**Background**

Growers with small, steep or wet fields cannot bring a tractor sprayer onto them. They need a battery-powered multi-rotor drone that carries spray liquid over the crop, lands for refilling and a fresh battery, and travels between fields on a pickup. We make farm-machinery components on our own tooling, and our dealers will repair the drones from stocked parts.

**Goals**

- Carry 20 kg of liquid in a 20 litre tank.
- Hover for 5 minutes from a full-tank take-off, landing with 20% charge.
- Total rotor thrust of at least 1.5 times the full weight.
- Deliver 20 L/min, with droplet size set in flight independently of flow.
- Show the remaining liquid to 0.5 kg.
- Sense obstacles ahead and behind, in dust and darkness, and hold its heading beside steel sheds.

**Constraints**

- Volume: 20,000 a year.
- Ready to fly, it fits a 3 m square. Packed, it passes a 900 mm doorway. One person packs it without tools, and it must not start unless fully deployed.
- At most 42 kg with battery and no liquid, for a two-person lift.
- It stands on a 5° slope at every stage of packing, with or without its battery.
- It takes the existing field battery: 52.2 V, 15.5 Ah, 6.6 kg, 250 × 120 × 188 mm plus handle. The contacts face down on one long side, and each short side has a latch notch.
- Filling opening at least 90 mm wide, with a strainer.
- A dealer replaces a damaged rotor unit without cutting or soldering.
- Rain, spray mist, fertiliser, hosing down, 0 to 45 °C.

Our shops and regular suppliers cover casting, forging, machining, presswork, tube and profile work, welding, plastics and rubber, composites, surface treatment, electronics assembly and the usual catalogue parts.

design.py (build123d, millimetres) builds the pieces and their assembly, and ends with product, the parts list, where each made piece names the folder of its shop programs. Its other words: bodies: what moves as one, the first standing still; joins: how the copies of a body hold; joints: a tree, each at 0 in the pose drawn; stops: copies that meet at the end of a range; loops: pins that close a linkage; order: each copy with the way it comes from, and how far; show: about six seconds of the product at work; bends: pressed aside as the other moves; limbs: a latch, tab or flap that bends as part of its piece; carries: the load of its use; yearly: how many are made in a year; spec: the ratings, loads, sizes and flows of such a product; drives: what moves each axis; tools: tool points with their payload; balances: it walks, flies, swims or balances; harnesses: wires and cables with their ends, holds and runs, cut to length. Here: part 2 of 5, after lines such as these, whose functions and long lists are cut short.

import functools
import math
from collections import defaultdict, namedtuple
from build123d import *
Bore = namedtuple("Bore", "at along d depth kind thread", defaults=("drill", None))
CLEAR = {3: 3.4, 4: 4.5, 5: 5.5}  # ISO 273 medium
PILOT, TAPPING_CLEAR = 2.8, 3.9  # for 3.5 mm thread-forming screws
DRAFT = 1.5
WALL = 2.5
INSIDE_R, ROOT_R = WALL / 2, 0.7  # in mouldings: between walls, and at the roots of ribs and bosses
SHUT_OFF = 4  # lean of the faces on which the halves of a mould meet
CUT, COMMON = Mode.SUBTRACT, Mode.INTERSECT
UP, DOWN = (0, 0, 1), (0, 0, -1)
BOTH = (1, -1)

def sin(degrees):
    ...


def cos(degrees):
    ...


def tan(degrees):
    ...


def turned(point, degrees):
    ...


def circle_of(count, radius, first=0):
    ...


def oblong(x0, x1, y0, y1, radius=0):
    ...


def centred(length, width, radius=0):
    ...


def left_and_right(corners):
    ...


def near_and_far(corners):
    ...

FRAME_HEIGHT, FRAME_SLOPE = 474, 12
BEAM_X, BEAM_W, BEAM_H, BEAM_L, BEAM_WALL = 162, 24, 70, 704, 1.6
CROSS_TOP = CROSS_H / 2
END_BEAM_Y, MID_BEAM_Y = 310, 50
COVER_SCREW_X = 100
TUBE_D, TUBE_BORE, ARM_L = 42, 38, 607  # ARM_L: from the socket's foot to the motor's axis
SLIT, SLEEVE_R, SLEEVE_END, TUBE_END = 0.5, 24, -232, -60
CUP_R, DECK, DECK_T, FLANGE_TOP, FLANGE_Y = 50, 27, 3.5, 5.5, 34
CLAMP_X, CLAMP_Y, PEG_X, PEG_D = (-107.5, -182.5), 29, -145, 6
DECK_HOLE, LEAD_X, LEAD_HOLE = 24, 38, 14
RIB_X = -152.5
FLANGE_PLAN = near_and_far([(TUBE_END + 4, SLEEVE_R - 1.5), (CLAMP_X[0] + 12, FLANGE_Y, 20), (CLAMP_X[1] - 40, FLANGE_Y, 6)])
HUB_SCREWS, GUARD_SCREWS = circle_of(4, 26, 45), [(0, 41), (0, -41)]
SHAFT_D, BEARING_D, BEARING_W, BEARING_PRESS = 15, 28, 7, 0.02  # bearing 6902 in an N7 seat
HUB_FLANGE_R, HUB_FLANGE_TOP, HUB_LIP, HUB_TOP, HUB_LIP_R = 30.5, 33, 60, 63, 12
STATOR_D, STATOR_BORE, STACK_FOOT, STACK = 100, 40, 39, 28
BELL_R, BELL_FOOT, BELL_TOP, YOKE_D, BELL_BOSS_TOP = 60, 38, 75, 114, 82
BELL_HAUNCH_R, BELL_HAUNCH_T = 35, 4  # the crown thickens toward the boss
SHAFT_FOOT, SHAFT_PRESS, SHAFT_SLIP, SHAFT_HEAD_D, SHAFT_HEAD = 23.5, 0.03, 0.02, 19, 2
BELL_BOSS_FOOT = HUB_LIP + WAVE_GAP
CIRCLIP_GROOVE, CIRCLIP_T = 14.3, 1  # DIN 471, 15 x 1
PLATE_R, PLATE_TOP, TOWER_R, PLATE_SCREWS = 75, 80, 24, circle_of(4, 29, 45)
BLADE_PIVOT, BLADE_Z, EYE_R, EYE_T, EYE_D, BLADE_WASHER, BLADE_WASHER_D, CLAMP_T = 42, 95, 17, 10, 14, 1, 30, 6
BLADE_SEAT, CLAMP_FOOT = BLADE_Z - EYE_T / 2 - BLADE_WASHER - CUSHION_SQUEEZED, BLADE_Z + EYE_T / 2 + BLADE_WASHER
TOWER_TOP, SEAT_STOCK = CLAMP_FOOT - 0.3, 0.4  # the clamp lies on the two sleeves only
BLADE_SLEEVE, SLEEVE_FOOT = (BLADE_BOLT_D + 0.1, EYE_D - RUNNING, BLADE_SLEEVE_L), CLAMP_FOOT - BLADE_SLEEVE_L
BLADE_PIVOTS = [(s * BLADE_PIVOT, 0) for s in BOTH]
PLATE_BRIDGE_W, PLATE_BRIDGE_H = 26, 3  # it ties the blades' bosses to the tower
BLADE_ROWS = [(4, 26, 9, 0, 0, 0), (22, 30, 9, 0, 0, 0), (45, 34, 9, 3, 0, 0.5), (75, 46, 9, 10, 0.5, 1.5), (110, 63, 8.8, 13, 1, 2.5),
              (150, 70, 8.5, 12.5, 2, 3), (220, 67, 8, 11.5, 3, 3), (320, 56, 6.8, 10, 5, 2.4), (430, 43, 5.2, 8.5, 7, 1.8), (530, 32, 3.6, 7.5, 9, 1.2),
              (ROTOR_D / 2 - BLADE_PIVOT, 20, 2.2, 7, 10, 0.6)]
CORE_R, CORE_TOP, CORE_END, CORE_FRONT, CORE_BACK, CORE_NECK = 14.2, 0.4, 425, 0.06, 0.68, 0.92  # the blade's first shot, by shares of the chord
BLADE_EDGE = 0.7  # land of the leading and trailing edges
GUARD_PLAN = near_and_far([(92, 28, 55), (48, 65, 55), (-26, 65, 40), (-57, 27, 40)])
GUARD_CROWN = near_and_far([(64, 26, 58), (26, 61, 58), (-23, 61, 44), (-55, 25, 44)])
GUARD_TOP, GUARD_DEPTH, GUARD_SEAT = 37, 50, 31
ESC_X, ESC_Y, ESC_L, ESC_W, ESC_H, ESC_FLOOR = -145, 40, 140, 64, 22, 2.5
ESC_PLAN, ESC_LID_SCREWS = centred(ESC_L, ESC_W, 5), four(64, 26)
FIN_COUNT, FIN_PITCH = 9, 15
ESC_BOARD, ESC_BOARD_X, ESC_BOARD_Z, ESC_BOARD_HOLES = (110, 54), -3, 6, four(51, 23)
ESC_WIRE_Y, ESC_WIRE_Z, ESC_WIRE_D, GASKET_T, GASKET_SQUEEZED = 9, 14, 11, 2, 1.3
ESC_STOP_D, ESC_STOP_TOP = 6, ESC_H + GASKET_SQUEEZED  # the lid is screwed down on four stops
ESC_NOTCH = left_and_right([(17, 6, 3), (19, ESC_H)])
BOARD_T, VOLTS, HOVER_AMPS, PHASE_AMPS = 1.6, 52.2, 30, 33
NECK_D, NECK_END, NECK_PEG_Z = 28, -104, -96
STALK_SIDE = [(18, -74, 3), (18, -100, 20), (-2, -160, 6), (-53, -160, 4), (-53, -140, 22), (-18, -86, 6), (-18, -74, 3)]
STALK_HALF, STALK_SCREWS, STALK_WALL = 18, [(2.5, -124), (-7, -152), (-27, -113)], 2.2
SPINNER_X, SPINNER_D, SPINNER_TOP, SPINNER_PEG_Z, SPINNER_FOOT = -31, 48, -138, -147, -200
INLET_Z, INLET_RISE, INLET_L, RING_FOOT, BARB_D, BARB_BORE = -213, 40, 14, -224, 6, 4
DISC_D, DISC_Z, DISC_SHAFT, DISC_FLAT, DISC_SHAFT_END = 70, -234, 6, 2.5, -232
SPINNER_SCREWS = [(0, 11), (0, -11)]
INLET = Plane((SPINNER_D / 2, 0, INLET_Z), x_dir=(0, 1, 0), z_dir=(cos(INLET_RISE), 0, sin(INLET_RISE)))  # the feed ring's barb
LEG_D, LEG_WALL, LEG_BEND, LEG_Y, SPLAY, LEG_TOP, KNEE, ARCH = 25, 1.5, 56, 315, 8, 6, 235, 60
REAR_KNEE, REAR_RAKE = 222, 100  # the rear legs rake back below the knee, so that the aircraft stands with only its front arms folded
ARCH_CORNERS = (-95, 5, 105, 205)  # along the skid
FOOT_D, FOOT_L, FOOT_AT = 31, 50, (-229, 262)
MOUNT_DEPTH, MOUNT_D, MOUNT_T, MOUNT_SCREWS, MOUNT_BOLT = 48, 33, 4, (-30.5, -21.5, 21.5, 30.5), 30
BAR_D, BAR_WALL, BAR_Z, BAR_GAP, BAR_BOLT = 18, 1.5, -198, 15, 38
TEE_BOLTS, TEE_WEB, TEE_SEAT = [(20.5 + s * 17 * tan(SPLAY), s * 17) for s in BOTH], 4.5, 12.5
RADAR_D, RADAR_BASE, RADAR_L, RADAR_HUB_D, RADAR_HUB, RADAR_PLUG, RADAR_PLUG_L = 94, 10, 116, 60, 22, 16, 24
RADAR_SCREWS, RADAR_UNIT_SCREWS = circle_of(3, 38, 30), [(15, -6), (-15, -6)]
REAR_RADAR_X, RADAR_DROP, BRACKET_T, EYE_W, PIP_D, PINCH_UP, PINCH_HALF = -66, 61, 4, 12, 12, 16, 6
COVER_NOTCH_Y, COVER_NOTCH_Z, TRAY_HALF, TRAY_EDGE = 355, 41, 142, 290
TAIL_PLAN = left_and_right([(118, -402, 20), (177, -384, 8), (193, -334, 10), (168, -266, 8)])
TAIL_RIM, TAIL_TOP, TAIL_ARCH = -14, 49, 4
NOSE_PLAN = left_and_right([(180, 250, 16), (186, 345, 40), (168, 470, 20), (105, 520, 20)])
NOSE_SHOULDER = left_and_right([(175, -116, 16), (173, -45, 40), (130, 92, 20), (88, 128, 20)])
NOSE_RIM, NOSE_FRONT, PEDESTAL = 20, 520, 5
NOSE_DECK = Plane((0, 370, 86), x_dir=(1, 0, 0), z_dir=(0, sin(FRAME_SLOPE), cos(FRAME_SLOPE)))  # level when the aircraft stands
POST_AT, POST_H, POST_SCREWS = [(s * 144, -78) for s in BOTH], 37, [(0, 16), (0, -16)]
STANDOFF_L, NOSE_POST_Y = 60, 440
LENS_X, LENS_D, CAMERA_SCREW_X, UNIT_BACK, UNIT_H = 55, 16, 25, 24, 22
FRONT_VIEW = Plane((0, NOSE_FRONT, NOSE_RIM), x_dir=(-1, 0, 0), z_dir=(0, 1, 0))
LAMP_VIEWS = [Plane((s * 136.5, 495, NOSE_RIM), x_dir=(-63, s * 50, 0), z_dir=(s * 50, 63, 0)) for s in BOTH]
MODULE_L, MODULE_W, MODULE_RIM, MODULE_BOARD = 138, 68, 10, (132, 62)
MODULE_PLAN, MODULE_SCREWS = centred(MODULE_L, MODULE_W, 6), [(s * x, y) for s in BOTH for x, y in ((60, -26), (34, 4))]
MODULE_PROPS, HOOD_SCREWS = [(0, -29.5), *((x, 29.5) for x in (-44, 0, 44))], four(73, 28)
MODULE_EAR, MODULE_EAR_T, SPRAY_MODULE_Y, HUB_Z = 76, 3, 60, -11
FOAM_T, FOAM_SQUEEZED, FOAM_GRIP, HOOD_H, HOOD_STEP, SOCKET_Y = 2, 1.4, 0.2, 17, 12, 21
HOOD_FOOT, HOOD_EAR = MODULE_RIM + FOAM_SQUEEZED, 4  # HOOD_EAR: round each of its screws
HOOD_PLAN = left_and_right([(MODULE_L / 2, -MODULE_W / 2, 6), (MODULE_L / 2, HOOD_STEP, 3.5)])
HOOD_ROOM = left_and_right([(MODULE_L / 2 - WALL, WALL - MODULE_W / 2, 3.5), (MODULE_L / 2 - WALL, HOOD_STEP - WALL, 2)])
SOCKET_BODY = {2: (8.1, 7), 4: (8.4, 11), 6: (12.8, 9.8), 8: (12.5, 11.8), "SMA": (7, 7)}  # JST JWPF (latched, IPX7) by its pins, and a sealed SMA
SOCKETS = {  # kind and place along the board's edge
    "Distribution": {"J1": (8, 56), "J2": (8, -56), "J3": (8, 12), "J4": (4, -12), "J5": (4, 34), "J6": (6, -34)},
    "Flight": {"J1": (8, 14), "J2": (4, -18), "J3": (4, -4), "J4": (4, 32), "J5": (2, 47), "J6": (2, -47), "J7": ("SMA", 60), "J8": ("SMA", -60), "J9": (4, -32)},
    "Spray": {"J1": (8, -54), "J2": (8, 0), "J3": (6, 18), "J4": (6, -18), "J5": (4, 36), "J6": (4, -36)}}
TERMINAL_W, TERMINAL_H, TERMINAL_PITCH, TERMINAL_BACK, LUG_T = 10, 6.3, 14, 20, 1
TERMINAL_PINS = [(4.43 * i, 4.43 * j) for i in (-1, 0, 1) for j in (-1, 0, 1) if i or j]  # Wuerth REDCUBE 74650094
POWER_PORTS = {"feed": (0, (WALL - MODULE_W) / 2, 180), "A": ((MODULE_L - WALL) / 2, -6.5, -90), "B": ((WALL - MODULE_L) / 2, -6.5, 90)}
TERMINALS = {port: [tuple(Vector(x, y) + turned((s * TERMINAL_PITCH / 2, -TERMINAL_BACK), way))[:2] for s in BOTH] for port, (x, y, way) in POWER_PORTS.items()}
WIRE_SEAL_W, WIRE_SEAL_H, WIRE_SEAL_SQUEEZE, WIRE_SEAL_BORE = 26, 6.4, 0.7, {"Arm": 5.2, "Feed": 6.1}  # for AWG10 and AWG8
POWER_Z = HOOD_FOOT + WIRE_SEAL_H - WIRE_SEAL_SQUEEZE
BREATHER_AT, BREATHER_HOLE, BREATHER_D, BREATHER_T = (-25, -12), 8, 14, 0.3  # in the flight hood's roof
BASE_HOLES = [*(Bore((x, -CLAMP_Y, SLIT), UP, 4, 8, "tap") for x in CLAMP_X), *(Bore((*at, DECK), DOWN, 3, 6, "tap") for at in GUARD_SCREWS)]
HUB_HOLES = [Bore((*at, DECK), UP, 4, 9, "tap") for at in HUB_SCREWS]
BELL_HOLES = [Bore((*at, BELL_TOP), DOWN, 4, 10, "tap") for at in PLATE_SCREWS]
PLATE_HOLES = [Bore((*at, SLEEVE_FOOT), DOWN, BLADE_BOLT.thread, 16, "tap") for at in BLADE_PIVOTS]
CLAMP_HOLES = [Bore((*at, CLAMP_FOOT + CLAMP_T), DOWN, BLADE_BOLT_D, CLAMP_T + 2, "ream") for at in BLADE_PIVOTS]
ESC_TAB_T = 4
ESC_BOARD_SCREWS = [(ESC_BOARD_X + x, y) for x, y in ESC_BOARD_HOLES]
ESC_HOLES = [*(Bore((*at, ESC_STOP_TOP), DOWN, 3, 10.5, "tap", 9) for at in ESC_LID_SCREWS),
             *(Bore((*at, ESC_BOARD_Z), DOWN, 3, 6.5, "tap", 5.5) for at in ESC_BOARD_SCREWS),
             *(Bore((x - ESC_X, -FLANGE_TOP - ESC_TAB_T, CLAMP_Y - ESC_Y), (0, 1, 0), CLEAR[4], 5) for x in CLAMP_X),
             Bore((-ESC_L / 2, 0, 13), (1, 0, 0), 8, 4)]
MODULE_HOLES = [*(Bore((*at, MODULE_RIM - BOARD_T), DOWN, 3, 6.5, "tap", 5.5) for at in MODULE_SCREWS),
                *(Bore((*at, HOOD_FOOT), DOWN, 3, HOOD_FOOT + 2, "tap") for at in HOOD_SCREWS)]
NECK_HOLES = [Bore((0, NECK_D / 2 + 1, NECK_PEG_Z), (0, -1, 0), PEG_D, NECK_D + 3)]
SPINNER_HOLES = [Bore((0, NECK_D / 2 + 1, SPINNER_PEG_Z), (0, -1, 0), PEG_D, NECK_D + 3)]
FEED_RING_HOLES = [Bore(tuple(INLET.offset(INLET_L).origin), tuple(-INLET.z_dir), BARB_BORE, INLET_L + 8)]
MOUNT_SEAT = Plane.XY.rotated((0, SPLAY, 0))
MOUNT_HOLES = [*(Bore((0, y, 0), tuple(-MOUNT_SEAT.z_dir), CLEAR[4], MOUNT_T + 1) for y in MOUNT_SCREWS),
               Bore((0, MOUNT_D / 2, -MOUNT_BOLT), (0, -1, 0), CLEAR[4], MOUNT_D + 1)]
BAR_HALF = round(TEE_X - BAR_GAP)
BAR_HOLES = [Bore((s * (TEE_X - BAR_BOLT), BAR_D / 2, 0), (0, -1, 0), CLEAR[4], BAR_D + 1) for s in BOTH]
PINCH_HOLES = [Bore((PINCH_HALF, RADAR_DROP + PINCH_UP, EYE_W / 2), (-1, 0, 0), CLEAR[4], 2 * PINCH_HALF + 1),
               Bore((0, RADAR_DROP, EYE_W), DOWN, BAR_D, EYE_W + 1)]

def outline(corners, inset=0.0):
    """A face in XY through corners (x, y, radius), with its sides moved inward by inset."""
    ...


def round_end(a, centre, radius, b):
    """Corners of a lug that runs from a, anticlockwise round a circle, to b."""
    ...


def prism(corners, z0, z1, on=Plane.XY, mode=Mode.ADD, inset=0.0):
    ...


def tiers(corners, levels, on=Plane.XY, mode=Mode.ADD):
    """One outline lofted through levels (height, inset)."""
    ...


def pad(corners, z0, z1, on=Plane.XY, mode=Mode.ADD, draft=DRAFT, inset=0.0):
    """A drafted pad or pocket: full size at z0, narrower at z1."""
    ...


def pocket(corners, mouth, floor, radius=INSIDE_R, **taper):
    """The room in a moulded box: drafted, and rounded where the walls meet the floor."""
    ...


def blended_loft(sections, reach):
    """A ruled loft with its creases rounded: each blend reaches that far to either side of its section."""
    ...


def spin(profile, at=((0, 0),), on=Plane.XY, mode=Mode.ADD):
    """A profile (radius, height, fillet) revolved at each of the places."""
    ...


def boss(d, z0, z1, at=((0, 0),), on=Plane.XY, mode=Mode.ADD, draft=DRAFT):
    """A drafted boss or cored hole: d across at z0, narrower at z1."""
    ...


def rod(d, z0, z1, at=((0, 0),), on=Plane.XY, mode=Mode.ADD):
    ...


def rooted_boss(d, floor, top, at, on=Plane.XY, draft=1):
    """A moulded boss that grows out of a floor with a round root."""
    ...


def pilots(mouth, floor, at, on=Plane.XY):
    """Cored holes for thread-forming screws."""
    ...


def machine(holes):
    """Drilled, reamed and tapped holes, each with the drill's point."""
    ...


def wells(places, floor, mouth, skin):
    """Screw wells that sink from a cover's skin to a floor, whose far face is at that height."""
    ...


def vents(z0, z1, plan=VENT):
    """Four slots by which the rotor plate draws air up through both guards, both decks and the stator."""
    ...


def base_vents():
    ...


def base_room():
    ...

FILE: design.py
def make_motor_base(machined=True):
    """Half of the base. Two, turned face to face, clamp the tube; one carries the motor and the other the atomizer."""
    with BuildPart() as rib:
        pad(oblong(RIB_X - 1.8, RIB_X + 1.8, -40, 40), 0, DECK)
        prism(round_end((FLANGE_Y, 1), (0, 0), SLEEVE_R + 1.2, (-FLANGE_Y, 1)), RIB_X - 2, RIB_X + 2, Plane.YZ, COMMON)
    with BuildPart() as base:
        spin([(0, SLEEVE_END), (TUBE_D / 2, SLEEVE_END), (SLEEVE_R, SLEEVE_END + 1.5), (SLEEVE_R, -35), (0, -35)], on=Plane.YZ)
        split(bisect_by=Plane.XY)
        spin([(0, 0), (CUP_R, 0), (CUP_R - 0.8, DECK, 2.5), (0, DECK)])
        fillet([edge for edge in base.edges(Select.NEW) if edge.center().Z > SLIT], 1.5)
        add(rib.part)
        pad(FLANGE_PLAN, 0, FLANGE_TOP, draft=2)
        split(bisect_by=Plane.XY.offset(SLIT))
        add(base_room(), mode=CUT)
        add(base_vents(), mode=CUT)
        boss(PEG_D - 0.1, TUBE_D / 2 + 0.5, TUBE_BORE / 2, [(PEG_X, 0)], draft=3)  # clocks the motor on the tube
        for d, places in ((DECK_HOLE, [(0, 0)]), (LEAD_HOLE, [(LEAD_X, 0)]), (CLEAR[4], HUB_SCREWS)):
            boss(d + 0.5, DECK - DECK_T - 2, DECK, places, mode=CUT, draft=2.5)
        boss(CLEAR[4] + 0.4, SLIT, FLANGE_TOP, [(x, CLAMP_Y) for x in CLAMP_X], mode=CUT, draft=2.5)
        machine(BASE_HOLES * machined)
    return base.part


def make_stator_hub(machined=True):
    seat, bore = STATOR_BORE / 2 - 0.02, (BEARING_D - BEARING_PRESS) / 2
    outside = [(HUB_FLANGE_R - 0.2, HUB_FLANGE_TOP, 1), (seat + 1.7, HUB_FLANGE_TOP, 1), (seat + 1.5, STACK_FOOT)]
    with BuildPart() as hub:
        if machined:
            spin([(bore, DECK + 0.5), (bore + 0.5, DECK), (HUB_FLANGE_R, DECK), *outside, (seat, STACK_FOOT), (seat, HUB_TOP - 0.8),
                  (seat - 0.8, HUB_TOP), (HUB_LIP_R, HUB_TOP), (HUB_LIP_R, HUB_LIP), (bore, HUB_LIP)])
            machine(HUB_HOLES)
        else:
            spin([(bore - 0.3, DECK - 0.4), (HUB_FLANGE_R, DECK - 0.4), *outside, (seat + 0.7, STACK_FOOT), (seat + 0.3, HUB_TOP),
                  (HUB_LIP_R - 0.5, HUB_TOP), (HUB_LIP_R - 0.3, HUB_LIP - 0.3), (bore - 0.8, HUB_LIP - 0.3)])
    return hub.part


def make_motor_bell(machined=True):
    yoke, shaft, ceiling, ledge = YOKE_D / 2, SHAFT_D / 2, BELL_TOP - 2.5, STACK_FOOT + STACK + 1
    if machined:
        skirt = [(yoke, ledge), (yoke, BELL_FOOT + 0.5), (yoke + 0.5, BELL_FOOT)]
        eye = [(shaft, BELL_BOSS_TOP), (shaft, BELL_BOSS_FOOT + 0.3), (shaft + 0.3, BELL_BOSS_FOOT), (10.2, BELL_BOSS_FOOT)]
    else:
        skirt = [(yoke - 0.8, ledge), (yoke - 0.3, BELL_FOOT)]
        eye = [(shaft - 0.8, BELL_BOSS_TOP), (shaft - 0.3, BELL_BOSS_FOOT - 0.4), (10.2, BELL_BOSS_FOOT - 0.4)]
    with BuildPart() as bell:
        spin([*skirt, (BELL_R, BELL_FOOT), (BELL_R - 0.6, BELL_TOP, 2), (20.9, BELL_TOP), (20.7, BELL_TOP + 2.5), (18.2, BELL_TOP + 2.5),
              (18, BELL_TOP), (12.3, BELL_TOP, 1), (12, BELL_BOSS_TOP), *eye, (10.4, HUB_TOP + 1), (12, HUB_TOP + 3),
              (12.2, BELL_TOP - BELL_HAUNCH_T, 2), (BELL_HAUNCH_R, ceiling), (yoke - 1.4, ceiling, 1), (yoke - 1.2, ledge)])
        boss(9, ceiling + 0.5, BELL_TOP - 7, PLATE_SCREWS, draft=3)
        boss(15, ceiling, BELL_TOP, circle_of(8, 45, 22.5), mode=CUT, draft=3)  # cooling air
        machine(BELL_HOLES * machined)
    return bell.part


SPACER_RING = (25, BEARING_D - 0.2, HUB_LIP - DECK - 2 * BEARING_W)  # between the outer rings


def make_bearing_spacer():
    return ring(*SPACER_RING)


def shaft_profile():
    """It slides through the bearings by hand, and is pressed into the bell."""
    r, seat, top = (SHAFT_D - SHAFT_SLIP) / 2, (SHAFT_D + SHAFT_PRESS) / 2, BELL_BOSS_TOP + SHAFT_HEAD
    return [(r - 0.6, SHAFT_FOOT), (r, SHAFT_FOOT + 0.6), (r, BELL_BOSS_FOOT + 0.5), (seat, BELL_BOSS_FOOT + 1.5), (seat, BELL_BOSS_TOP),
            (SHAFT_HEAD_D / 2, BELL_BOSS_TOP), (SHAFT_HEAD_D / 2, top)]


def make_motor_shaft():
    with BuildPart() as shaft:
        spin([(0, SHAFT_FOOT), *shaft_profile(), (0, BELL_BOSS_TOP + SHAFT_HEAD)])
        spin(oblong(CIRCLIP_GROOVE / 2, SHAFT_D, DECK - CIRCLIP_T - 0.1, DECK), mode=CUT)
    return shaft.part


def plate_room():
    with BuildPart() as room:
        spin([(0, BELL_TOP), (21, BELL_TOP), (20.4, TOWER_TOP - 3, 1.5), (10.2, TOWER_TOP - 3), (10.05, TOWER_TOP), (0, TOWER_TOP)])
        spin([(TOWER_R, BELL_TOP), (PLATE_R - 2, BELL_TOP), (PLATE_R - 2.2, PLATE_TOP - 2, 0.8), (TOWER_R + 0.2, PLATE_TOP - 2)])
    return room.part


def make_rotor_plate(machined=True):
    """Rain cover, fan and blade carrier in one: the ribs under it draw air through the motor."""
    with BuildPart() as plate:
        spin([(0, BELL_TOP), (PLATE_R, BELL_TOP), (PLATE_R - 0.2, PLATE_TOP + 1, 0.8), (PLATE_R - 2.4, PLATE_TOP + 1), (PLATE_R - 4, PLATE_TOP),
              (TOWER_R, PLATE_TOP, 1), (TOWER_R - 0.6, TOWER_TOP, 1.5), (0, TOWER_TOP)])
        pad(centred(2 * BLADE_PIVOT, PLATE_BRIDGE_W), PLATE_TOP, PLATE_TOP + PLATE_BRIDGE_H, draft=10)
        add(plate_room(), mode=CUT)
        boss(BLADE_WASHER_D + 1, PLATE_TOP - 1, BLADE_SEAT + SEAT_STOCK, BLADE_PIVOTS)
        boss(BLADE_WASHER_D - 4, PLATE_TOP - 2, SLEEVE_FOOT - 1, BLADE_PIVOTS, mode=CUT, draft=4)
        for angle in range(0, 360, 45):
            pad(oblong(TOWER_R - 1, PLATE_R - 1.5, -1.2, 1.2), PLATE_TOP - 1, BELL_TOP, Plane.XY.rotated((0, 0, angle)), draft=3)
        for x, _ in BLADE_PIVOTS:
            pad(oblong(x - 14, x + 14, -1.2, 1.2), PLATE_TOP - 1, SLEEVE_FOOT, draft=-3)
        boss(11.5, PLATE_TOP - 1, BELL_TOP, PLATE_SCREWS, draft=3)
        boss(19, SLEEVE_FOOT, BELL_TOP, BLADE_PIVOTS, draft=3)
        boss(CLEAR[4] + 0.4, BELL_TOP, PLATE_TOP, PLATE_SCREWS, mode=CUT, draft=2.5)
        boss(6.2, BELL_TOP, BLADE_SEAT + SEAT_STOCK, BLADE_PIVOTS, mode=CUT, draft=2)
        if machined:
            rod(BLADE_WASHER_D + 2, BLADE_SEAT, BLADE_Z, BLADE_PIVOTS, mode=CUT)
            rod(EYE_D, SLEEVE_FOOT, BLADE_SEAT, BLADE_PIVOTS, mode=CUT)
            machine(PLATE_HOLES)
    return plate.part


def make_blade_sleeve():
    """The blade bolt is tightened on it (12 N m), and the blade turns round it."""
    return ring(*BLADE_SLEEVE)


def make_blade_clamp(machined=True):
    half = [(60, -15, 14), (60, 15, 14), (28, 15.5, 12), (13, 25, 20)]
    top = CLAMP_FOOT + CLAMP_T
    with BuildPart() as clamp:
        tiers(left_and_right([(x, -y, r) for x, y, r in reversed(half[2:])] + half), [(CLAMP_FOOT, 0), (top - 1, 0.2), (top, 1.2)])
        spin([(0, CLAMP_FOOT - 2.5), (9.7, CLAMP_FOOT - 2.5, 0.6), (10, CLAMP_FOOT), (17, top - 1), (16, top + 1.5, 1), (0, top + 1.5)])
        boss(14, CLAMP_FOOT - 2.5, top - 2.5, mode=CUT, draft=4)
        machine(CLAMP_HOLES * machined)
    return clamp.part


def blade_point(row, share, lift):
    """A point of a station: share of the chord from the leading edge, and lift off the camber line in half thicknesses."""
    x, chord, thickness, pitch, rise, camber = row
    inside = min(max(share, 0), 1)
    fullness = 3.08 * math.sqrt(inside) * (1 - inside) ** 1.5 if camber else 2 * math.sqrt(inside * (1 - inside))
    ahead = min(chord / 2, 5 + 0.3 * chord)
    y, z = turned((ahead - share * chord, 4 * camber * inside * (1 - inside) + lift * (BLADE_EDGE + (thickness - BLADE_EDGE) * fullness) / 2), pitch)
    return Vector(x, y, z + rise)


BLADE_SHARES = (0, 0.03, 0.12, 0.3, 0.5, 0.7, 0.88, 0.97, 1)


def blade_curve(row, lift):
    return Edge.make_spline([blade_point(row, share, lift) for share in BLADE_SHARES], parameters=list(range(len(BLADE_SHARES))))


def aerofoil():
    sections = []
    for row in BLADE_ROWS:
        back, face = blade_curve(row, 1), blade_curve(row, -1)
        sections.append(Face(Wire([back, Edge.make_line(back @ 1, face @ 1), face, Edge.make_line(face @ 0, back @ 0)])))
    with BuildPart() as part:
        loft(sections)
    return part.part


EYE_SEAM = Plane.XY.rotated((0, 0, 150))


def blade_eye():
    with BuildPart() as eye:
        spin([(0, -EYE_T / 2), (EYE_R - 0.2, -EYE_T / 2), (EYE_R, 0.2), (EYE_R - 0.2, EYE_T / 2), (0, EYE_T / 2)], on=EYE_SEAM)
    return eye.part


def eye_bore():
    with BuildPart() as bore:
        rod(EYE_D + 0.2, -EYE_T / 2, EYE_T / 2)
    return bore.part


@functools.cache
def core_room():
    """From the camber line down, where the blade is thicker than a mould packs in one shot."""
    sections, depth = [], 24
    flare = depth * tan(SHUT_OFF)
    for row in BLADE_ROWS:
        back = CORE_BACK if row[5] else CORE_NECK
        top = [blade_point(row, share, 0) for share in (CORE_FRONT, (CORE_FRONT + back) / 2, back)]
        sections.append(Face(Wire.make_polygon([top[0] + (0, flare, -depth), top[0], top[1] + (0, 0, 0.2), top[2], top[2] + (0, -flare, -depth)])))
    with BuildPart() as room:
        loft(sections)
        pad(oblong(8, CORE_END, -60, 60), -EYE_T / 2, 20, mode=COMMON, draft=SHUT_OFF)
        boss(2 * CORE_R, -EYE_T / 2, CORE_TOP)
    return room.part


def make_anticlockwise_blade_core():
    """The first of two shots of the same nylon; it lies flush in the blade's underside"""
    with BuildPart() as part:
        add([aerofoil(), blade_eye()])
        add(core_room(), mode=COMMON)
        add(eye_bore(), mode=CUT)
    return part.part


def make_clockwise_blade_core():
    return mirror(make_anticlockwise_blade_core(), Plane.XZ)


def gate_scar():
    """What is left of the core's gate; the second shot closes round it."""
    with BuildPart() as scar:
        prism(oblong(-CORE_R - 0.12, 1 - CORE_R, -1.2, 1.2), -EYE_T / 2, 2.1 - EYE_T / 2)
    return scar.part


def make_anticlockwise_blade():
    with BuildPart() as part:
        add([aerofoil(), blade_eye()])
        for room in (core_room(), eye_bore(), gate_scar()):
            add(room, mode=CUT)
    return part.part


def make_clockwise_blade():
    return mirror(make_anticlockwise_blade(), Plane.XZ)


def guard_room(height):
    """Room for the motor base, the flange on it, the leads and the cooling air, and a window toward the controller."""
    with BuildPart() as room:
        boss(2 * CUP_R + 1, -1, DECK)
        pad([(14, 0), (14, 47, 10), (-10, 57, 6), (-12, 80), (-80, 80), (-80, 0)], -1, 17, draft=8)
        rod(2 * SLEEVE_R + 1, -80, -30, on=Plane.YZ)
        boss(2 * HUB_FLANGE_R + 4, DECK - 1, DECK + 15)
        boss(LEAD_HOLE + 2, DECK - 1, height + 1, [(LEAD_X, 0)])
        add(vents(DECK - 1, height + 1, oblong(20, 45, -15, 15, 5.5)))
    return room.part


def upper_guard_skin():
    sections = [(GUARD_PLAN, 0, 0), (GUARD_PLAN, 9, 0.5), (GUARD_PLAN, 16, 1.4), (GUARD_CROWN, GUARD_TOP, 0)]
    with BuildPart() as skin:
        loft([Plane.XY.offset(z) * outline(plan, inset) for plan, z, inset in sections], ruled=True)
        boss(100, GUARD_TOP + 1, GUARD_TOP - 3.5, mode=CUT, draft=5)
    return skin.part


def lower_guard_skin():
    with BuildPart() as skin:
        tiers(GUARD_PLAN, [(0, 0), (24, 1.5), (37, 5), (45, 11), (GUARD_DEPTH, 20)])
    return skin.part


def guard(skin, height):
    """A foam bumper half, from the pod's middle plane outward."""
    with BuildPart() as part:
        add(skin)
        add(guard_room(height), mode=CUT)
        boss(9, height + 1, GUARD_SEAT, GUARD_SCREWS, mode=CUT)
        rod(CLEAR[3], DECK - 1, height, GUARD_SCREWS, mode=CUT)
    return part.part


def make_clockwise_upper_guard():
    return guard(upper_guard_skin(), GUARD_TOP)


def make_anticlockwise_upper_guard():
    return mirror(make_clockwise_upper_guard(), Plane.XZ)


def make_anticlockwise_lower_guard():
    with BuildPart() as part:
        add(guard(lower_guard_skin(), GUARD_DEPTH))
        boss(NECK_D + 6, DECK, GUARD_DEPTH + 1, mode=CUT)
    return part.part


def make_clockwise_lower_guard():
    return mirror(make_anticlockwise_lower_guard(), Plane.XZ)


# ================================================================ Speed controller
ESC_ROOM = left_and_right([(59, -29.5, 1.5), (59, -21, 5), (67.5, -21, 1.5), (67.5, 21, 1.5), (59, 21, 5), (59, 29.5, 1.5)])


def controller_room():
    with BuildPart() as room:
        pad(ESC_ROOM, ESC_H, ESC_FLOOR)
        prism(ESC_NOTCH, ESC_L / 2 - 6, ESC_L / 2 + 3, Plane.YZ)
    return room.part


def make_controller_case(machined=True):
    with BuildPart() as fins:
        for k in range(FIN_COUNT):
            x = (k - FIN_COUNT // 2) * FIN_PITCH
            pad(oblong(x - 1.6, x + 1.6, -40, 40), 0, -22)
        prism(left_and_right([(31, 1), (30.4, -21, 2), (22, -21, 2), (12, -5, 2)]), -ESC_L / 2, ESC_L / 2, Plane.YZ, COMMON)
    with BuildPart() as case:
        pad(ESC_PLAN, ESC_H, 0)
        add(controller_room(), mode=CUT)
        add(fins.part)
        for x in CLAMP_X:  # feet, under the heads of the base's clamp screws
            pad(oblong(x - ESC_X - 7.5, x - ESC_X + 7.5, -FLANGE_TOP - ESC_TAB_T - 0.1, 0.1 - FLANGE_TOP), 0, SLEEVE_R + 0.5 - ESC_Y, draft=0.8)
        spin([(0, -3.5), (3.3, -3.5), (3.6, 1), (3.3, ESC_BOARD_Z), (0, ESC_BOARD_Z)], ESC_BOARD_SCREWS)
        boss(ESC_STOP_D, ESC_H, ESC_STOP_TOP, ESC_LID_SCREWS, draft=4)
        boss(2.4, ESC_STOP_TOP, ESC_STOP_TOP - 8, ESC_LID_SCREWS, mode=CUT, draft=2)
        boss(4, 0, 9.5, ESC_LID_SCREWS, mode=CUT, draft=2)
        machine(ESC_HOLES * machined)
    return case.part


ESC_LID_T = 2.5


def make_controller_lid():
    with BuildPart() as lid:
        tiers(ESC_PLAN, [(0, 0), (ESC_LID_T - 1, 0.1), (ESC_LID_T, 1)])
        pad(centred(118, 58, 8), ESC_LID_T, ESC_LID_T + 2.5, draft=45)
        pad(centred(120, 57, 8), 0, 3, mode=CUT, draft=45)
        boss(CLEAR[3] + 0.2, 0, ESC_LID_T, ESC_LID_SCREWS, mode=CUT, draft=2.5)
    return lid.part


def make_controller_gasket():
    """Closed-cell foam, soft enough for the thin lid to squeeze it all round."""
    with BuildPart() as gasket:
        prism(ESC_PLAN, 0, GASKET_T)
        prism(ESC_ROOM, 0, GASKET_T, mode=CUT)
        rod(ESC_STOP_D, 0, GASKET_T, ESC_LID_SCREWS, mode=CUT)
    return gasket.part


def make_lead_seal():
    """Squeezed in the case's notch and round both bundles. These wear glue-lined shrink sleeve, which fills the gaps between their wires."""
    with BuildPart() as seal:
        prism(ESC_NOTCH, -3.2, 0.2, inset=-0.6)
        for z in (-4.7, 0.2):
            prism(left_and_right([(19.9, 4.5, 3), (20.4, ESC_H)]), z, z + 1.5)
        rod(ESC_WIRE_D, -6, 3, [(s * ESC_WIRE_Y, ESC_WIRE_Z) for s in BOTH], mode=CUT)
    return seal.part


LENS_SIZE, LENS_L = (54, 21), 24


def make_lamp_lens():
    with BuildPart() as room:
        tiers(centred(*LENS_SIZE, 6), [(0, 2), (LENS_L - 5.5, 3), (LENS_L - 2, 4.8)])
        fillet(room.edges().group_by(Axis.Z)[-1], INSIDE_R)
    with BuildPart() as lens:
        tiers(centred(*LENS_SIZE, 4), [(0, 0), (LENS_L - 5, 1), (LENS_L, 3.6)])
        add(room.part, mode=CUT)
    return lens.part


ESC_TOP, LEAD_COVER_T = ESC_STOP_TOP + ESC_LID_T, 2
LEAD_COVER_SIDE = [(50, ESC_TOP), (ESC_L / 2 + 0.3, ESC_TOP), (ESC_L / 2 + 1.7, 0), (100, 0), (118, ESC_TOP), (140, ESC_TOP), (140, 30), (50, 30)]


def lead_cover_room():
    return pocket(oblong(40, 140, 2.8 - ESC_W / 2, ESC_W / 2 - 2.8), 0, ESC_TOP, ROOT_R)


def make_lead_cover():
    """Bridges the leads from the controller to the pod. Two of the lid's screws hold it."""
    top = ESC_TOP + LEAD_COVER_T
    with BuildPart() as cover:
        tiers(near_and_far([(137, 19, 5), (122, ESC_W / 2 - 0.8, 5), (59, ESC_W / 2 - 0.8, 4)]), [(0, 0), (top - 1, 0.7), (top, 1.5)])
        add(lead_cover_room(), mode=CUT)
        prism(LEAD_COVER_SIDE, -40, 40, Plane.XZ, COMMON)
        rod(CLEAR[3], ESC_TOP, top, ESC_LID_SCREWS, mode=CUT)
    return cover.part


def bare_board(size, holes):
    with BuildPart() as board:
        prism(centred(*size, 3), 0, BOARD_T)
        rod(3.2, 0, BOARD_T, holes, mode=CUT)
    return board.part


def make_controller_board():
    return bare_board(ESC_BOARD, ESC_BOARD_HOLES)


# ================================================================ Sealed modules
def make_distribution_board():
    terminals = [at for pair in TERMINALS.values() for at in pair]
    with BuildPart() as board:
        add(bare_board(MODULE_BOARD, MODULE_SCREWS))
        rod(4.3, 0, BOARD_T, terminals, mode=CUT)
        rod(1.85, 0, BOARD_T, [(x + u, y + v) for x, y in terminals for u, v in TERMINAL_PINS], mode=CUT)
    return board.part


def make_flight_board():
    return bare_board(MODULE_BOARD, MODULE_SCREWS)


def make_spray_board():
    return bare_board(MODULE_BOARD, MODULE_SCREWS)


def make_module_base(machined=True):
    """The board lies flush with the rim. The hood stops on four posts outside the seal; no hole goes through the floor."""
    with BuildPart() as base:
        pad(MODULE_PLAN, 0, MODULE_RIM)
        pad(centred(2 * MODULE_EAR + 14, 18, 6), 0, MODULE_EAR_T, draft=3)
        for x, y in HOOD_SCREWS[::2]:
            pad(oblong(-x, x, y - 2.6, y + 2.6), 0, MODULE_RIM - 1)
        boss(7.6, 0, HOOD_FOOT, HOOD_SCREWS)
        pad(MODULE_PLAN, MODULE_RIM, 2, mode=CUT, draft=2, inset=WALL)
        boss(7, 1, MODULE_RIM - BOARD_T, MODULE_SCREWS, draft=3)
        boss(5.6, 1, MODULE_RIM - BOARD_T, MODULE_PROPS, draft=3)
        boss(CLEAR[4] + 0.3, MODULE_EAR_T, 0, [(s * MODULE_EAR, 0) for s in BOTH], mode=CUT, draft=3)
        machine(MODULE_HOLES * machined)
    return base.part


def socket_windows(module, play):
    return [oblong(x - w / 2 - play, x + w / 2 + play, SOCKET_Y - h / 2 - play, SOCKET_Y + h / 2 + play, 0.5)
            for kind, x in SOCKETS[module].values() for w, h in [SOCKET_BODY[kind]]]


def power_port(port):
    x, y, way = POWER_PORTS[port]
    return Pos(x, y, POWER_Z) * Rot(0, 0, way)

def hood_room(module):
    half = WIRE_SEAL_H - WIRE_SEAL_SQUEEZE
    with BuildPart() as room:
        add(pocket(HOOD_ROOM, HOOD_FOOT, HOOD_FOOT + HOOD_H - WALL, draft=1))
        for port in POWER_PORTS if module == "Distribution" else ():
            pad(centred(WIRE_SEAL_W, 6), -half, half, Plane(power_port(port)), draft=3)
    return room.part


def hood(module):
    """Its shelf presses the gasket on the board, round each socket."""
    shelf, top = HOOD_FOOT + WALL, HOOD_FOOT + HOOD_H
    crown = [(shelf, 0.1), (top - 1, 0.35), (top, 1.3)]
    with BuildPart() as cove:  # between the shelf and the wall behind it
        prism(HOOD_PLAN, HOOD_FOOT, shelf, inset=-WALL)
        tiers(HOOD_PLAN, crown)
        fillet(cove.faces().filter_by(Plane.XY).sort_by(Axis.Z)[1].inner_wires()[0].edges(), INSIDE_R)
        pad(oblong(1 - MODULE_L / 2, MODULE_L / 2 - 1, 0, MODULE_W / 2), HOOD_FOOT, shelf + WALL, mode=COMMON)
    with BuildPart() as cover:
        prism(MODULE_PLAN, HOOD_FOOT, shelf)
        for x, y in HOOD_SCREWS[::2]:
            prism(oblong(-abs(x) - HOOD_EAR, abs(x) + HOOD_EAR, y - HOOD_EAR, y + HOOD_EAR, 3), HOOD_FOOT, shelf)
        tiers(HOOD_PLAN, crown)
        add(cove.part)
        add(hood_room(module), mode=CUT)
        for window in socket_windows(module, 0.4):
            prism(window, HOOD_FOOT, shelf, mode=CUT)
        rod(CLEAR[3], HOOD_FOOT, shelf, HOOD_SCREWS, mode=CUT)
    return cover.part


def make_distribution_hood():
    return hood("Distribution")


def make_flight_hood():
    """The barometer feels the outside air through a hole under the breather."""
    top = HOOD_FOOT + HOOD_H
    with BuildPart() as cover:
        add(hood("Flight"))
        boss(BREATHER_HOLE, top, top - WALL, [BREATHER_AT], mode=CUT)
    return cover.part


def make_spray_hood():
    return hood("Spray")


def module_gasket(module):
    """Closed-cell foam. It lies on the base's rim and the board's edge, and hugs each socket."""
    with BuildPart() as gasket:
        prism(MODULE_PLAN, 0, FOAM_T)
        for hole in (HOOD_ROOM, *socket_windows(module, -FOAM_GRIP)):
            prism(hole, 0, FOAM_T, mode=CUT)
    return gasket.part


def make_distribution_gasket():
    return module_gasket("Distribution")


def make_flight_gasket():
    return module_gasket("Flight")


def make_spray_gasket():
    return module_gasket("Spray")


def wire_seal(bore):
    """Two of these close round a pair of power wires, each wire in a bore of its own. The hood's notch squeezes them."""
    half = WIRE_SEAL_W / 2
    with BuildPart() as seal:
        pad(left_and_right(near_and_far([(half + 2, -3.5), (half + 2, -1.45), (half + WIRE_SEAL_SQUEEZE, -1.45)])), 0, WIRE_SEAL_H, draft=0.6)
        rod(bore, -4, 4, [(s * TERMINAL_PITCH / 2, 0) for s in BOTH], Plane.XZ, CUT)
    return seal.part


def make_arm_wire_seal():
    return wire_seal(WIRE_SEAL_BORE["Arm"])


def make_feed_wire_seal():
    return wire_seal(WIRE_SEAL_BORE["Feed"])


# ================================================================ Atomizer
def make_atomizer_neck(machined=True):
    r = NECK_D / 2
    with BuildPart() as neck:
        spin([(r - 2, -DECK), (HUB_FLANGE_R, -DECK), (HUB_FLANGE_R - 0.1, -DECK - 4), (r + 1, -DECK - 4, 2), (r - 0.45, NECK_END, 0.8), (r - 3, NECK_END)])
        boss(7.6, -DECK - 2, -DECK - 13, HUB_SCREWS)
        pilots(-DECK, -DECK - 11, HUB_SCREWS)
        machine(NECK_HOLES * machined)
    return neck.part


STALK_SEAT, STALK_RIM = 5, -70


def stalk_body(hand, wall=0.0):
    """A half with bevelled flanks and square ends. The hollow, a whole wall further in, has its creases rounded."""
    top, foot = STALK_SIDE[0][1], STALK_SIDE[2][1]
    long = [(18, top + 20, 1), STALK_SIDE[1], (-8, foot - 18, 1), (-53, foot - 18, 1), *STALK_SIDE[4:6], (-18, top + 20, 1)]
    levels = [(0, wall), (hand * (9 - 0.3 * wall), 0.3 + wall), (hand * (15 - 0.7 * wall), 3 + 0.8 * wall), (hand * (STALK_HALF - wall), 9 + 0.3 * wall)]
    with BuildPart() as body:
        if wall < STALK_WALL:
            tiers(long, levels, Plane.XZ)
        else:
            blended_loft([Plane.XZ.offset(y) * outline(long, inset) for y, inset in levels], ROOT_R)
        pad(oblong(-70, 40, foot + wall, top - wall), 0, hand * 20, Plane.XZ, COMMON)
    return body.part


def stalk_room(hand):
    """The hollow of a stalk half, with the seats of neck, housing and valve."""
    with BuildPart() as room:
        add(stalk_body(hand, STALK_WALL))
        ends = [face for face in room.faces() if abs(face.normal_at().Z) > cos(2 * DRAFT)]
        fillet([edge for face in ends for edge in face.edges() if abs(edge.center().Y) > 0.1], INSIDE_R)
        rod(NECK_D + 0.3, -82, STALK_RIM)
        rod(NECK_D + 0.3, -166, -152, [(SPINNER_X, 0)])
        pad(oblong(3, 25, STALK_SCREWS[0][1] - 7.2, STALK_SCREWS[0][1] + 7.2), 0, hand * 1.5, Plane.XZ)
    return room.part


def stalk(hand):
    """hand 1 is the half that the screws pass, -1 the one that they bite in."""
    floor = hand * (STALK_HALF - STALK_WALL)
    with BuildPart() as bosses:
        for k, at in enumerate(STALK_SCREWS):
            rooted_boss(12.4 if hand > 0 else 7.2, floor, hand * (1.5 if k == 0 else 0), [at], Plane.XZ)
        add(stalk_body(hand, 1), mode=COMMON)
    with BuildPart() as half:
        spin([(0, STALK_RIM), (NECK_D / 2 + 2.5, STALK_RIM - 0.4, 1.2), (NECK_D / 2 + 2.5, STALK_RIM - 5.6, 1.2), (0, STALK_RIM - 6)])
        split(bisect_by=Plane.XZ, keep=Keep.TOP if hand > 0 else Keep.BOTTOM)
        add(stalk_body(hand))
        fillet([edge for edge in half.edges(Select.NEW) if abs(edge.center().Y) > 0.1], ROOT_R)
        add(stalk_room(hand), mode=CUT)
        add(bosses.part)
        rooted_boss(PEG_D, floor, hand * (NECK_D / 2 - 3), [(0, NECK_PEG_Z), (SPINNER_X, SPINNER_PEG_Z)], Plane.XZ, draft=0.6)
        for x, z, seat in ((0, NECK_END + 2, 0.3), (SPINNER_X, SPINNER_TOP - 2.5, 0.15)):  # ribs that bear the ends of neck and housing
            pad(oblong(x - 4, x + 4, z - 0.8, z + 0.8), hand * (STALK_HALF - 1.5), hand * (NECK_D / 2 - seat), Plane.XZ)
            fillet(half.edges(Select.NEW), ROOT_R)
        if hand > 0:
            spin([(0, STALK_HALF), (4.2, STALK_HALF), (4, STALK_SEAT, 0.5), (0, STALK_SEAT)], STALK_SCREWS, Plane.XZ, CUT)
            rod(TAPPING_CLEAR, 0, STALK_SEAT, STALK_SCREWS, Plane.XZ, CUT)
        else:
            pilots(0, -12, STALK_SCREWS, Plane.XZ)
    return half.part


def make_stalk_cover():
    return stalk(1)


def make_stalk_shell():
    return stalk(-1)


def make_atomizer_housing(machined=True):
    r, big = NECK_D / 2, SPINNER_D / 2
    with BuildPart() as housing:
        spin([(r - 2.7, SPINNER_TOP), (r - 0.3, SPINNER_TOP, 0.8), (r + 0.1, -160.5, ROOT_R), (big - 0.7, -162, 4), (big - 0.1, SPINNER_FOOT + 4),
              (big + 1.4, SPINNER_FOOT + 2.5), (big + 1.5, SPINNER_FOOT), (big - 2.2, SPINNER_FOOT), (big - 2.9, -164.2, 2), (r - 2.2, -162.3, 1)])
        machine(SPINNER_HOLES * machined)
    return housing.part


def feed_ring_core():
    big = SPINNER_D / 2
    with BuildPart() as core:
        spin([(0, RING_FOOT), (big - 3.2, RING_FOOT), (big - 3.6, SPINNER_FOOT - 3, 1), (0, SPINNER_FOOT - 3)])
    return core.part


def make_feed_ring(machined=True):
    big = SPINNER_D / 2
    with BuildPart() as ring:
        spin([(0, SPINNER_FOOT), (big - 4.2, SPINNER_FOOT), (big - 4.1, SPINNER_FOOT + 2), (big - 2.5, SPINNER_FOOT + 2), (big - 2.3, SPINNER_FOOT),
              (big, SPINNER_FOOT), (big, INLET_Z - 6), (big - 1.2, RING_FOOT), (0, RING_FOOT)])
        spin([(0, -5), (BARB_D / 2, -5), (BARB_D / 2, INLET_L - 4), (BARB_D / 2 + 0.3, INLET_L - 3.5), (BARB_D / 2 - 0.2, INLET_L), (0, INLET_L)], on=INLET)
        add(feed_ring_core(), mode=CUT)
        rod(DISC_SHAFT + 2, SPINNER_FOOT, SPINNER_FOOT - 3, mode=CUT)
        rod(CLEAR[3], SPINNER_FOOT, SPINNER_FOOT - 3, SPINNER_SCREWS, mode=CUT)
        machine(FEED_RING_HOLES * machined)
    return ring.part


def flatted_shaft(z0, z1, play=0.0, draft=0.0):
    with BuildPart() as shaft:
        boss(DISC_SHAFT + play, z0, z1, draft=draft)
        pad(oblong(DISC_FLAT + play / 2, 5, -5, 5), z0, z1, mode=CUT, draft=-draft)
    return shaft.part


def make_spray_disc():
    r = DISC_D / 2
    with BuildPart() as disc:
        spin([(0, DISC_Z - 2), (r - 1.1, DISC_Z - 2), (r - 1, DISC_Z), (5.6, DISC_Z, 2), (5.2, DISC_Z + 7), (0, DISC_Z + 7)])
        for angle in range(0, 360, 20):  # vanes that fling the liquid out between the two layers
            pad(oblong(r - 13, r - 1.5, -0.6, 0.6), DISC_Z, DISC_Z + 2, Plane.XY.rotated((0, 0, angle + 10)))
        for angle in range(0, 360, 60):  # steps that centre the cover for welding
            pad(oblong(r - 7, r - 4.25, -0.5, 0.5), DISC_Z + 2, DISC_Z + 2.4, Plane.XY.rotated((0, 0, angle + 10)))
        add(flatted_shaft(DISC_SHAFT_END, DISC_Z + 10, 0.1), mode=CUT)
        rod(CLEAR[3], DISC_Z - 2, DISC_SHAFT_END, mode=CUT)
    return disc.part


def make_disc_cover():
    r, foot = DISC_D / 2, DISC_Z + 2
    with BuildPart() as cover:
        spin([(r - 4, foot), (r, foot), (r - 0.3, foot + 3), (r - 9, foot + 9), (r - 10.8, foot + 9), (r - 10.6, foot + 7), (r - 4.2, foot + 2.4)])
    return cover.part


# ================================================================ Landing gear
FRAME = Pos(0, 0, FRAME_HEIGHT) * Rot(FRAME_SLOPE, 0, 0)


def mount_place(side, end):
    return FRAME * Pos(side * BEAM_X, end * LEG_Y, -BEAM_H / 2) * Rot(0, 0, 90 - 90 * side) * Rot(0, -SPLAY, 0)


def hoop_plane(side):
    """The splayed plane of a leg hoop: x runs level toward the nose, through the middle of the feet."""
    top = Plane(mount_place(side, 0))
    normal = top.x_dir * side
    level = Plane(top.origin, x_dir=Vector(UP).cross(normal), z_dir=normal)
    return Plane(top.origin - level.y_dir * ((top.origin.Z - FOOT_D / 2) / level.y_dir.Z), x_dir=level.x_dir, z_dir=normal)


def down_the_leg(end, distance, ahead=0):
    point = hoop_plane(1).to_local_coords((mount_place(1, end) * Pos(0, ahead, -distance)).position)
    return Vector(point.X, point.Y)


def hoop_corners():
    rear, front = down_the_leg(-1, REAR_KNEE), down_the_leg(1, KNEE)
    skid = [Vector(x, y) for x, y in zip((rear.X - REAR_RAKE, *ARCH_CORNERS, front.X), (0, 0, ARCH, ARCH, 0, 0))]
    return [down_the_leg(-1, LEG_TOP), rear, *skid, front, down_the_leg(1, LEG_TOP)]


HOOP_HOLES = [Bore(tuple(down_the_leg(end, MOUNT_BOLT, LEG_D / 2)), tuple(down_the_leg(end, 0) - down_the_leg(end, 0, 1)), CLEAR[4], LEG_D + 1) for end in BOTH]


def make_leg_hoop():
    corners = hoop_corners()
    with BuildPart() as hoop:
        with BuildLine() as path:
            FilletPolyline(*corners, radius=LEG_BEND)
        with BuildSketch(Plane(corners[0], x_dir=UP, z_dir=corners[1] - corners[0])):
            Circle(LEG_D / 2)
            Circle(LEG_D / 2 - LEG_WALL, mode=CUT)
        sweep(path=path.line)
        machine(HOOP_HOLES)
    return hoop.part


FOOT_GAP = 16


def make_foot():
    with BuildPart() as foot:
        with BuildSketch():
            Circle(FOOT_D / 2)
            Circle(LEG_D / 2, mode=CUT)
            Rectangle(FOOT_GAP, FOOT_D, align=(Align.CENTER, Align.MIN), mode=CUT)
        extrude(amount=FOOT_L / 2, both=True)
    return foot.part


def make_leg_mount(machined=True):
    with BuildPart() as mount:
        pad(centred(MOUNT_D + 2, 72, 8), 4, -9)
        prism(centred(90, 90), -MOUNT_T, -20, MOUNT_SEAT, CUT)
        boss(MOUNT_D, 4, -MOUNT_DEPTH, draft=0.6)
        prism(centred(90, 90), 0, 20, MOUNT_SEAT, CUT)
        r = LEG_D / 2 + 0.05
        spin([(0, -LEG_TOP), (r, -LEG_TOP), (r + 0.4, 0.6 - MOUNT_DEPTH), (r + 1, -MOUNT_DEPTH), (0, -MOUNT_DEPTH)], mode=CUT)
        boss(LEG_D - 4, -LEG_TOP, 4, mode=CUT)
        machine(MOUNT_HOLES * machined)
    return mount.part


def tee_room(hand):
    with BuildPart() as room:
        rod(LEG_D, -45, 45, on=Plane((0, 0, 0), x_dir=DOWN, z_dir=(sin(SPLAY), hand * cos(SPLAY), 0)))
        rod(BAR_D, 0, 60, on=Plane((0, 0, 0), x_dir=DOWN, z_dir=(1, 0, 0)))
    return room.part


def tee(hand):
    bolts = [(x, hand * y) for x, y in TEE_BOLTS]
    web = [(*turned((5, -27), -SPLAY), 1), (22, -23, 5), (31, -8, 1), (35, 8, 1), (27, 23, 5), (*turned((5, 27), -SPLAY), 1)]
    leg, bar = LEG_D / 2, BAR_D / 2
    with BuildPart() as half:
        spin([(0, -31), (leg, -31), (leg + 3, -30), (leg + 3, 30), (leg, 31), (0, 31)], on=Plane((0, 0, 0), x_dir=DOWN, z_dir=(sin(SPLAY), hand * cos(SPLAY), 0)))
        spin([(0, 0), (bar + 3, 0), (bar + 3, 47), (bar, 48), (0, 48)], on=Plane((0, 0, 0), x_dir=DOWN, z_dir=(1, 0, 0)))
        pad([(x, hand * y, r) for x, y, r in web], 0, TEE_WEB)
        boss(9.5, 8, TEE_SEAT, [(BAR_BOLT, 0)])
        split(bisect_by=Plane.XY.offset(SLIT))
        add(tee_room(hand), mode=CUT)
        rod(CLEAR[4], 0, TEE_SEAT, [*bolts, (BAR_BOLT, 0)], mode=CUT)
    return half.part


def make_right_tee_half():
    return tee(1)


def make_left_tee_half():
    return tee(-1)


def make_crossbar():
    with BuildPart() as bar:
        spin(oblong(BAR_D / 2 - BAR_WALL, BAR_D / 2, -BAR_HALF, BAR_HALF), on=Plane((0, 0, 0), x_dir=UP, z_dir=(1, 0, 0)))
        machine(BAR_HOLES)
    return bar.part


# ================================================================ Radars and antennas
def pinch_eye(machined):
    """The slit eye with which a radar bracket clamps the crossbar."""
    boss(BAR_D + 7, 0, EYE_W, [(0, RADAR_DROP)], draft=0.6)
    pad(oblong(-PINCH_HALF, PINCH_HALF, RADAR_DROP, RADAR_DROP + PINCH_UP + 6, 2), 0, EYE_W, draft=0.6)
    boss(BAR_D - 0.5, EYE_W, 0, [(0, RADAR_DROP)], mode=CUT, draft=0.6)
    pad(oblong(-1.6, 1.6, RADAR_DROP, RADAR_DROP + 30), EYE_W, 0, mode=CUT)
    machine(PINCH_HOLES * machined)


def make_radar_bracket(machined=True):
    with BuildPart() as bracket:
        boss(RADAR_D, 0, BRACKET_T)
        pad(left_and_right([(36, 28), (9, RADAR_DROP)]), 0, BRACKET_T)
        boss(RADAR_HUB_D + 1, BRACKET_T, 0, mode=CUT)
        boss(RADAR_HUB_D + 2 * INSIDE_R, BRACKET_T, BRACKET_T - INSIDE_R, mode=CUT, draft=45)  # clears the root of the radar's hub
        rod(TAPPING_CLEAR, 0, BRACKET_T, RADAR_SCREWS, mode=CUT)
        pinch_eye(machined)
    return bracket.part


def make_radar_stay(machined=True):
    with BuildPart() as stay:
        pad(left_and_right([(11, -11, 10), (9, RADAR_DROP, 1)]), 0, BRACKET_T)
        boss(PIP_D + 0.5, BRACKET_T, 0, mode=CUT)
        pinch_eye(machined)
    return stay.part


def radar_base_room():
    r, hub = RADAR_D / 2, RADAR_HUB_D / 2
    with BuildPart() as room:
        spin([(0, WALL - RADAR_HUB), (hub - 3, WALL - RADAR_HUB, 1), (hub - WALL, WALL, 1), (r - 4.3, WALL, 1), (r - 4, RADAR_BASE + 2), (0, RADAR_BASE + 2)])
    return room.part


def make_radar_base():
    r, hub = RADAR_D / 2, RADAR_HUB_D / 2
    with BuildPart() as base:
        spin([(0, -RADAR_HUB), (hub - 0.6, -RADAR_HUB, 3), (hub, 0, INSIDE_R), (r - 0.3, 0, 1), (r, RADAR_BASE), (r - 2.3, RADAR_BASE), (r - 2.5, RADAR_BASE + 2), (0, RADAR_BASE + 2)])
        add(radar_base_room(), mode=CUT)
        rooted_boss(7, WALL, RADAR_BASE + 4, RADAR_SCREWS)
        pilots(0, RADAR_BASE + 2, RADAR_SCREWS)
        rod(CLEAR[4], -RADAR_HUB, 0, RADAR_UNIT_SCREWS, mode=CUT)
        rod(12.4, -RADAR_HUB, 0, [(0, RADAR_PLUG)], mode=CUT)
    return base.part


def radome(pip):
    r, top, wall = RADAR_D / 2, RADAR_L, 2.2
    crown = [(PIP_D / 2, top), (PIP_D / 2 - 0.2, top + 12, 1), (0, top + 12), (0, top + 10), (PIP_D / 2 - 2.2, top + 10), (PIP_D / 2 - 2, top - wall)]
    band = [(r + 0.6, RADAR_BASE), (r + 0.3, RADAR_BASE + 11), (r - 0.3, RADAR_BASE + 11.5)]
    with BuildPart() as dome:
        spin([(r - wall, RADAR_BASE), *band, (r - 3, top, 5), *(crown if pip else [(0, top), (0, top - wall)]), (r - 3 - wall, top - wall, 3)])
    return dome.part


def make_front_radome():
    return radome(False)


def make_rear_radome():
    return radome(True)


def post_room():
    with BuildPart() as room:
        spin([(0, 0), (20, 0), (16.4, 19, 1), (13, 20.5, 2), (12.3, POST_H - 2, 2), (0, POST_H - 2)])
    return room.part


def make_antenna_post():
    with BuildPart() as post:
        spin([(0, 0), (22, 0), (18.2, 20.5, 2), (15, 22, 1), (14.3, POST_H, 4), (0, POST_H)])
        with BuildPart(mode=CUT):
            add(post_room())
            for s in BOTH:
                pad(oblong(-3.6, 3.6, s * 12.4, s * 24, 2), 24, 0, mode=CUT, draft=1)
        pilots(0, 17.5, POST_SCREWS)
    return post.part


# ================================================================ Covers
def cover_notch(end):
    """Room for beams and forks under the tail (-1) or nose (1) cover."""
    with BuildPart() as notch:
        prism([(end * 200, -60), (end * (COVER_NOTCH_Y + 6), -60), (end * COVER_NOTCH_Y, COVER_NOTCH_Z, 3), (end * 200, COVER_NOTCH_Z)], -220, 220, Plane.YZ)
    return notch.part


@functools.cache
def tail_body(wall=0.0):
    top = TAIL_TOP - wall
    scoop = [(-338, 70, 0.5), (-372, 80, -2), (-404, 112, -11)]  # y, half width and depth of the fall between the shoulders
    with BuildPart() as body:
        tiers(TAIL_PLAN, [(TAIL_RIM - wall, wall), (TAIL_TOP - 3 - 0.4 * wall, 1.2 + wall), (top, 4 + 0.4 * wall)])
        loft([Plane.XZ.offset(-y) * outline(left_and_right([(half, top + dip), (half + 30, top + dip + 15)])) for y, half, dip in scoop], ruled=True, mode=CUT)
        if wall == WALL:
            fillet(body.edges(Select.NEW).sort_by(SortBy.LENGTH)[-1], INSIDE_R)
    return body.part


TAIL_WELLS = [(s * COVER_SCREW_X, -END_BEAM_Y) for s in BOTH]


def tail_arch():
    with BuildPart() as arch:
        prism(left_and_right([(105, TAIL_RIM), (65, TAIL_RIM + TAIL_ARCH, 60)]), 390, 410, Plane.XZ)
    return arch.part


def make_tail_cover():
    with BuildPart() as cover:
        add(tail_body())
        for room in (tail_body(WALL), cover_notch(-1), tail_arch()):
            add(room, mode=CUT)
        wells(TAIL_WELLS, CROSS_TOP, TAIL_TOP + 1, tail_body(WALL / 2))
    return cover.part


TAIL_TRAY_LINE = [(-262, -CROSS_TOP), (-336, -CROSS_TOP), *((y, TAIL_RIM + TAIL_ARCH + WALL) for y in (-386, -405))]  # its upper face


def make_tail_tray():
    plan = left_and_right([(117, -399, 16), (174, -381.5, 4), (180, -360, 2), (TRAY_HALF, -356, 2), (TRAY_HALF, -TRAY_EDGE, 3)])
    with BuildPart() as tray:
        prism(TAIL_TRAY_LINE + [(y, z - WALL) for y, z in reversed(TAIL_TRAY_LINE)], -200, 200, Plane.YZ)
        prism(plan, -40, 0, mode=COMMON)
        rod(CLEAR[4], -40, 0, TAIL_WELLS, mode=CUT)
    return tray.part


@functools.cache
def nose_body(wall=0.0):
    """Faceted outside. The hollow, a whole wall further in, has its creases rounded."""
    sections = [Plane.XY.offset(NOSE_RIM - wall) * outline(NOSE_PLAN, wall),
                Plane.XY.offset(38 - 0.55 * wall) * outline(NOSE_PLAN, 0.5 + wall),
                NOSE_DECK.offset(-7 - 0.6 * wall) * outline(NOSE_SHOULDER, wall),
                NOSE_DECK.offset(-wall) * outline(NOSE_SHOULDER, 7 + 0.4 * wall)]
    with BuildPart() as body:
        if wall < WALL:
            loft(sections, ruled=True)
        else:
            blended_loft(sections, INSIDE_R)
            fillet(body.faces().sort_by(Axis(NOSE_DECK.origin, NOSE_DECK.z_dir))[-1].edges(), WALL)
        boss(RADAR_D + 30 - wall, -1 - wall, PEDESTAL - wall, on=NOSE_DECK, draft=60)
    return body.part


def nose_windows():
    """Openings for lenses and lamps, half in the cover and half in the tray."""
    with BuildPart() as windows:
        rod(LENS_D + 0.4, -6, 3, [(s * LENS_X, 0) for s in BOTH], FRONT_VIEW)
        for view in LAMP_VIEWS:
            prism(centred(44.4, LENS_D + 0.4, LENS_D / 2 + 0.2), -6, 3, view)
    return windows.part


def deck_holes():
    """Places, heights over the nose's deck, and diameters of the holes for radar and antennas."""
    return [((0, 0), PEDESTAL, RADAR_HUB_D + 2), *((at, PEDESTAL, 4.4) for at in RADAR_SCREWS), *((at, 0, 10) for at in POST_AT),
            *(((x + u, y + v), 0, 4.4) for x, y in POST_AT for u, v in POST_SCREWS)]


NOSE_WELLS = [([(s * COVER_SCREW_X, y) for s in BOTH], foot + STANDOFF_L) for y, foot in ((END_BEAM_Y, CROSS_TOP), (NOSE_POST_Y, -CROSS_TOP))]


def make_nose_cover():
    with BuildPart() as cover:
        add(nose_body())
        for room in (nose_body(WALL), cover_notch(1), nose_windows()):
            add(room, mode=CUT)
        for places, floor in NOSE_WELLS:
            wells(places, floor, 115, nose_body(WALL / 2))
        for at, height, d in deck_holes():
            middle = NOSE_DECK.from_local_coords((*at, height - WALL / 2))
            rod(d, middle.Z - 10, middle.Z + 10, [(middle.X, middle.Y)], mode=CUT)
    return cover.part


@functools.cache
def nose_tub(wall=0.0):
    with BuildPart() as body:
        tiers(NOSE_PLAN, [(NOSE_RIM + wall, wall), (4 + 0.2 * wall, 0.5 + wall), (wall - CROSS_TOP - WALL, 12 + 0.7 * wall)])
        if wall == WALL:
            fillet(body.edges().group_by(Axis.Z)[0], INSIDE_R)
    return body.part
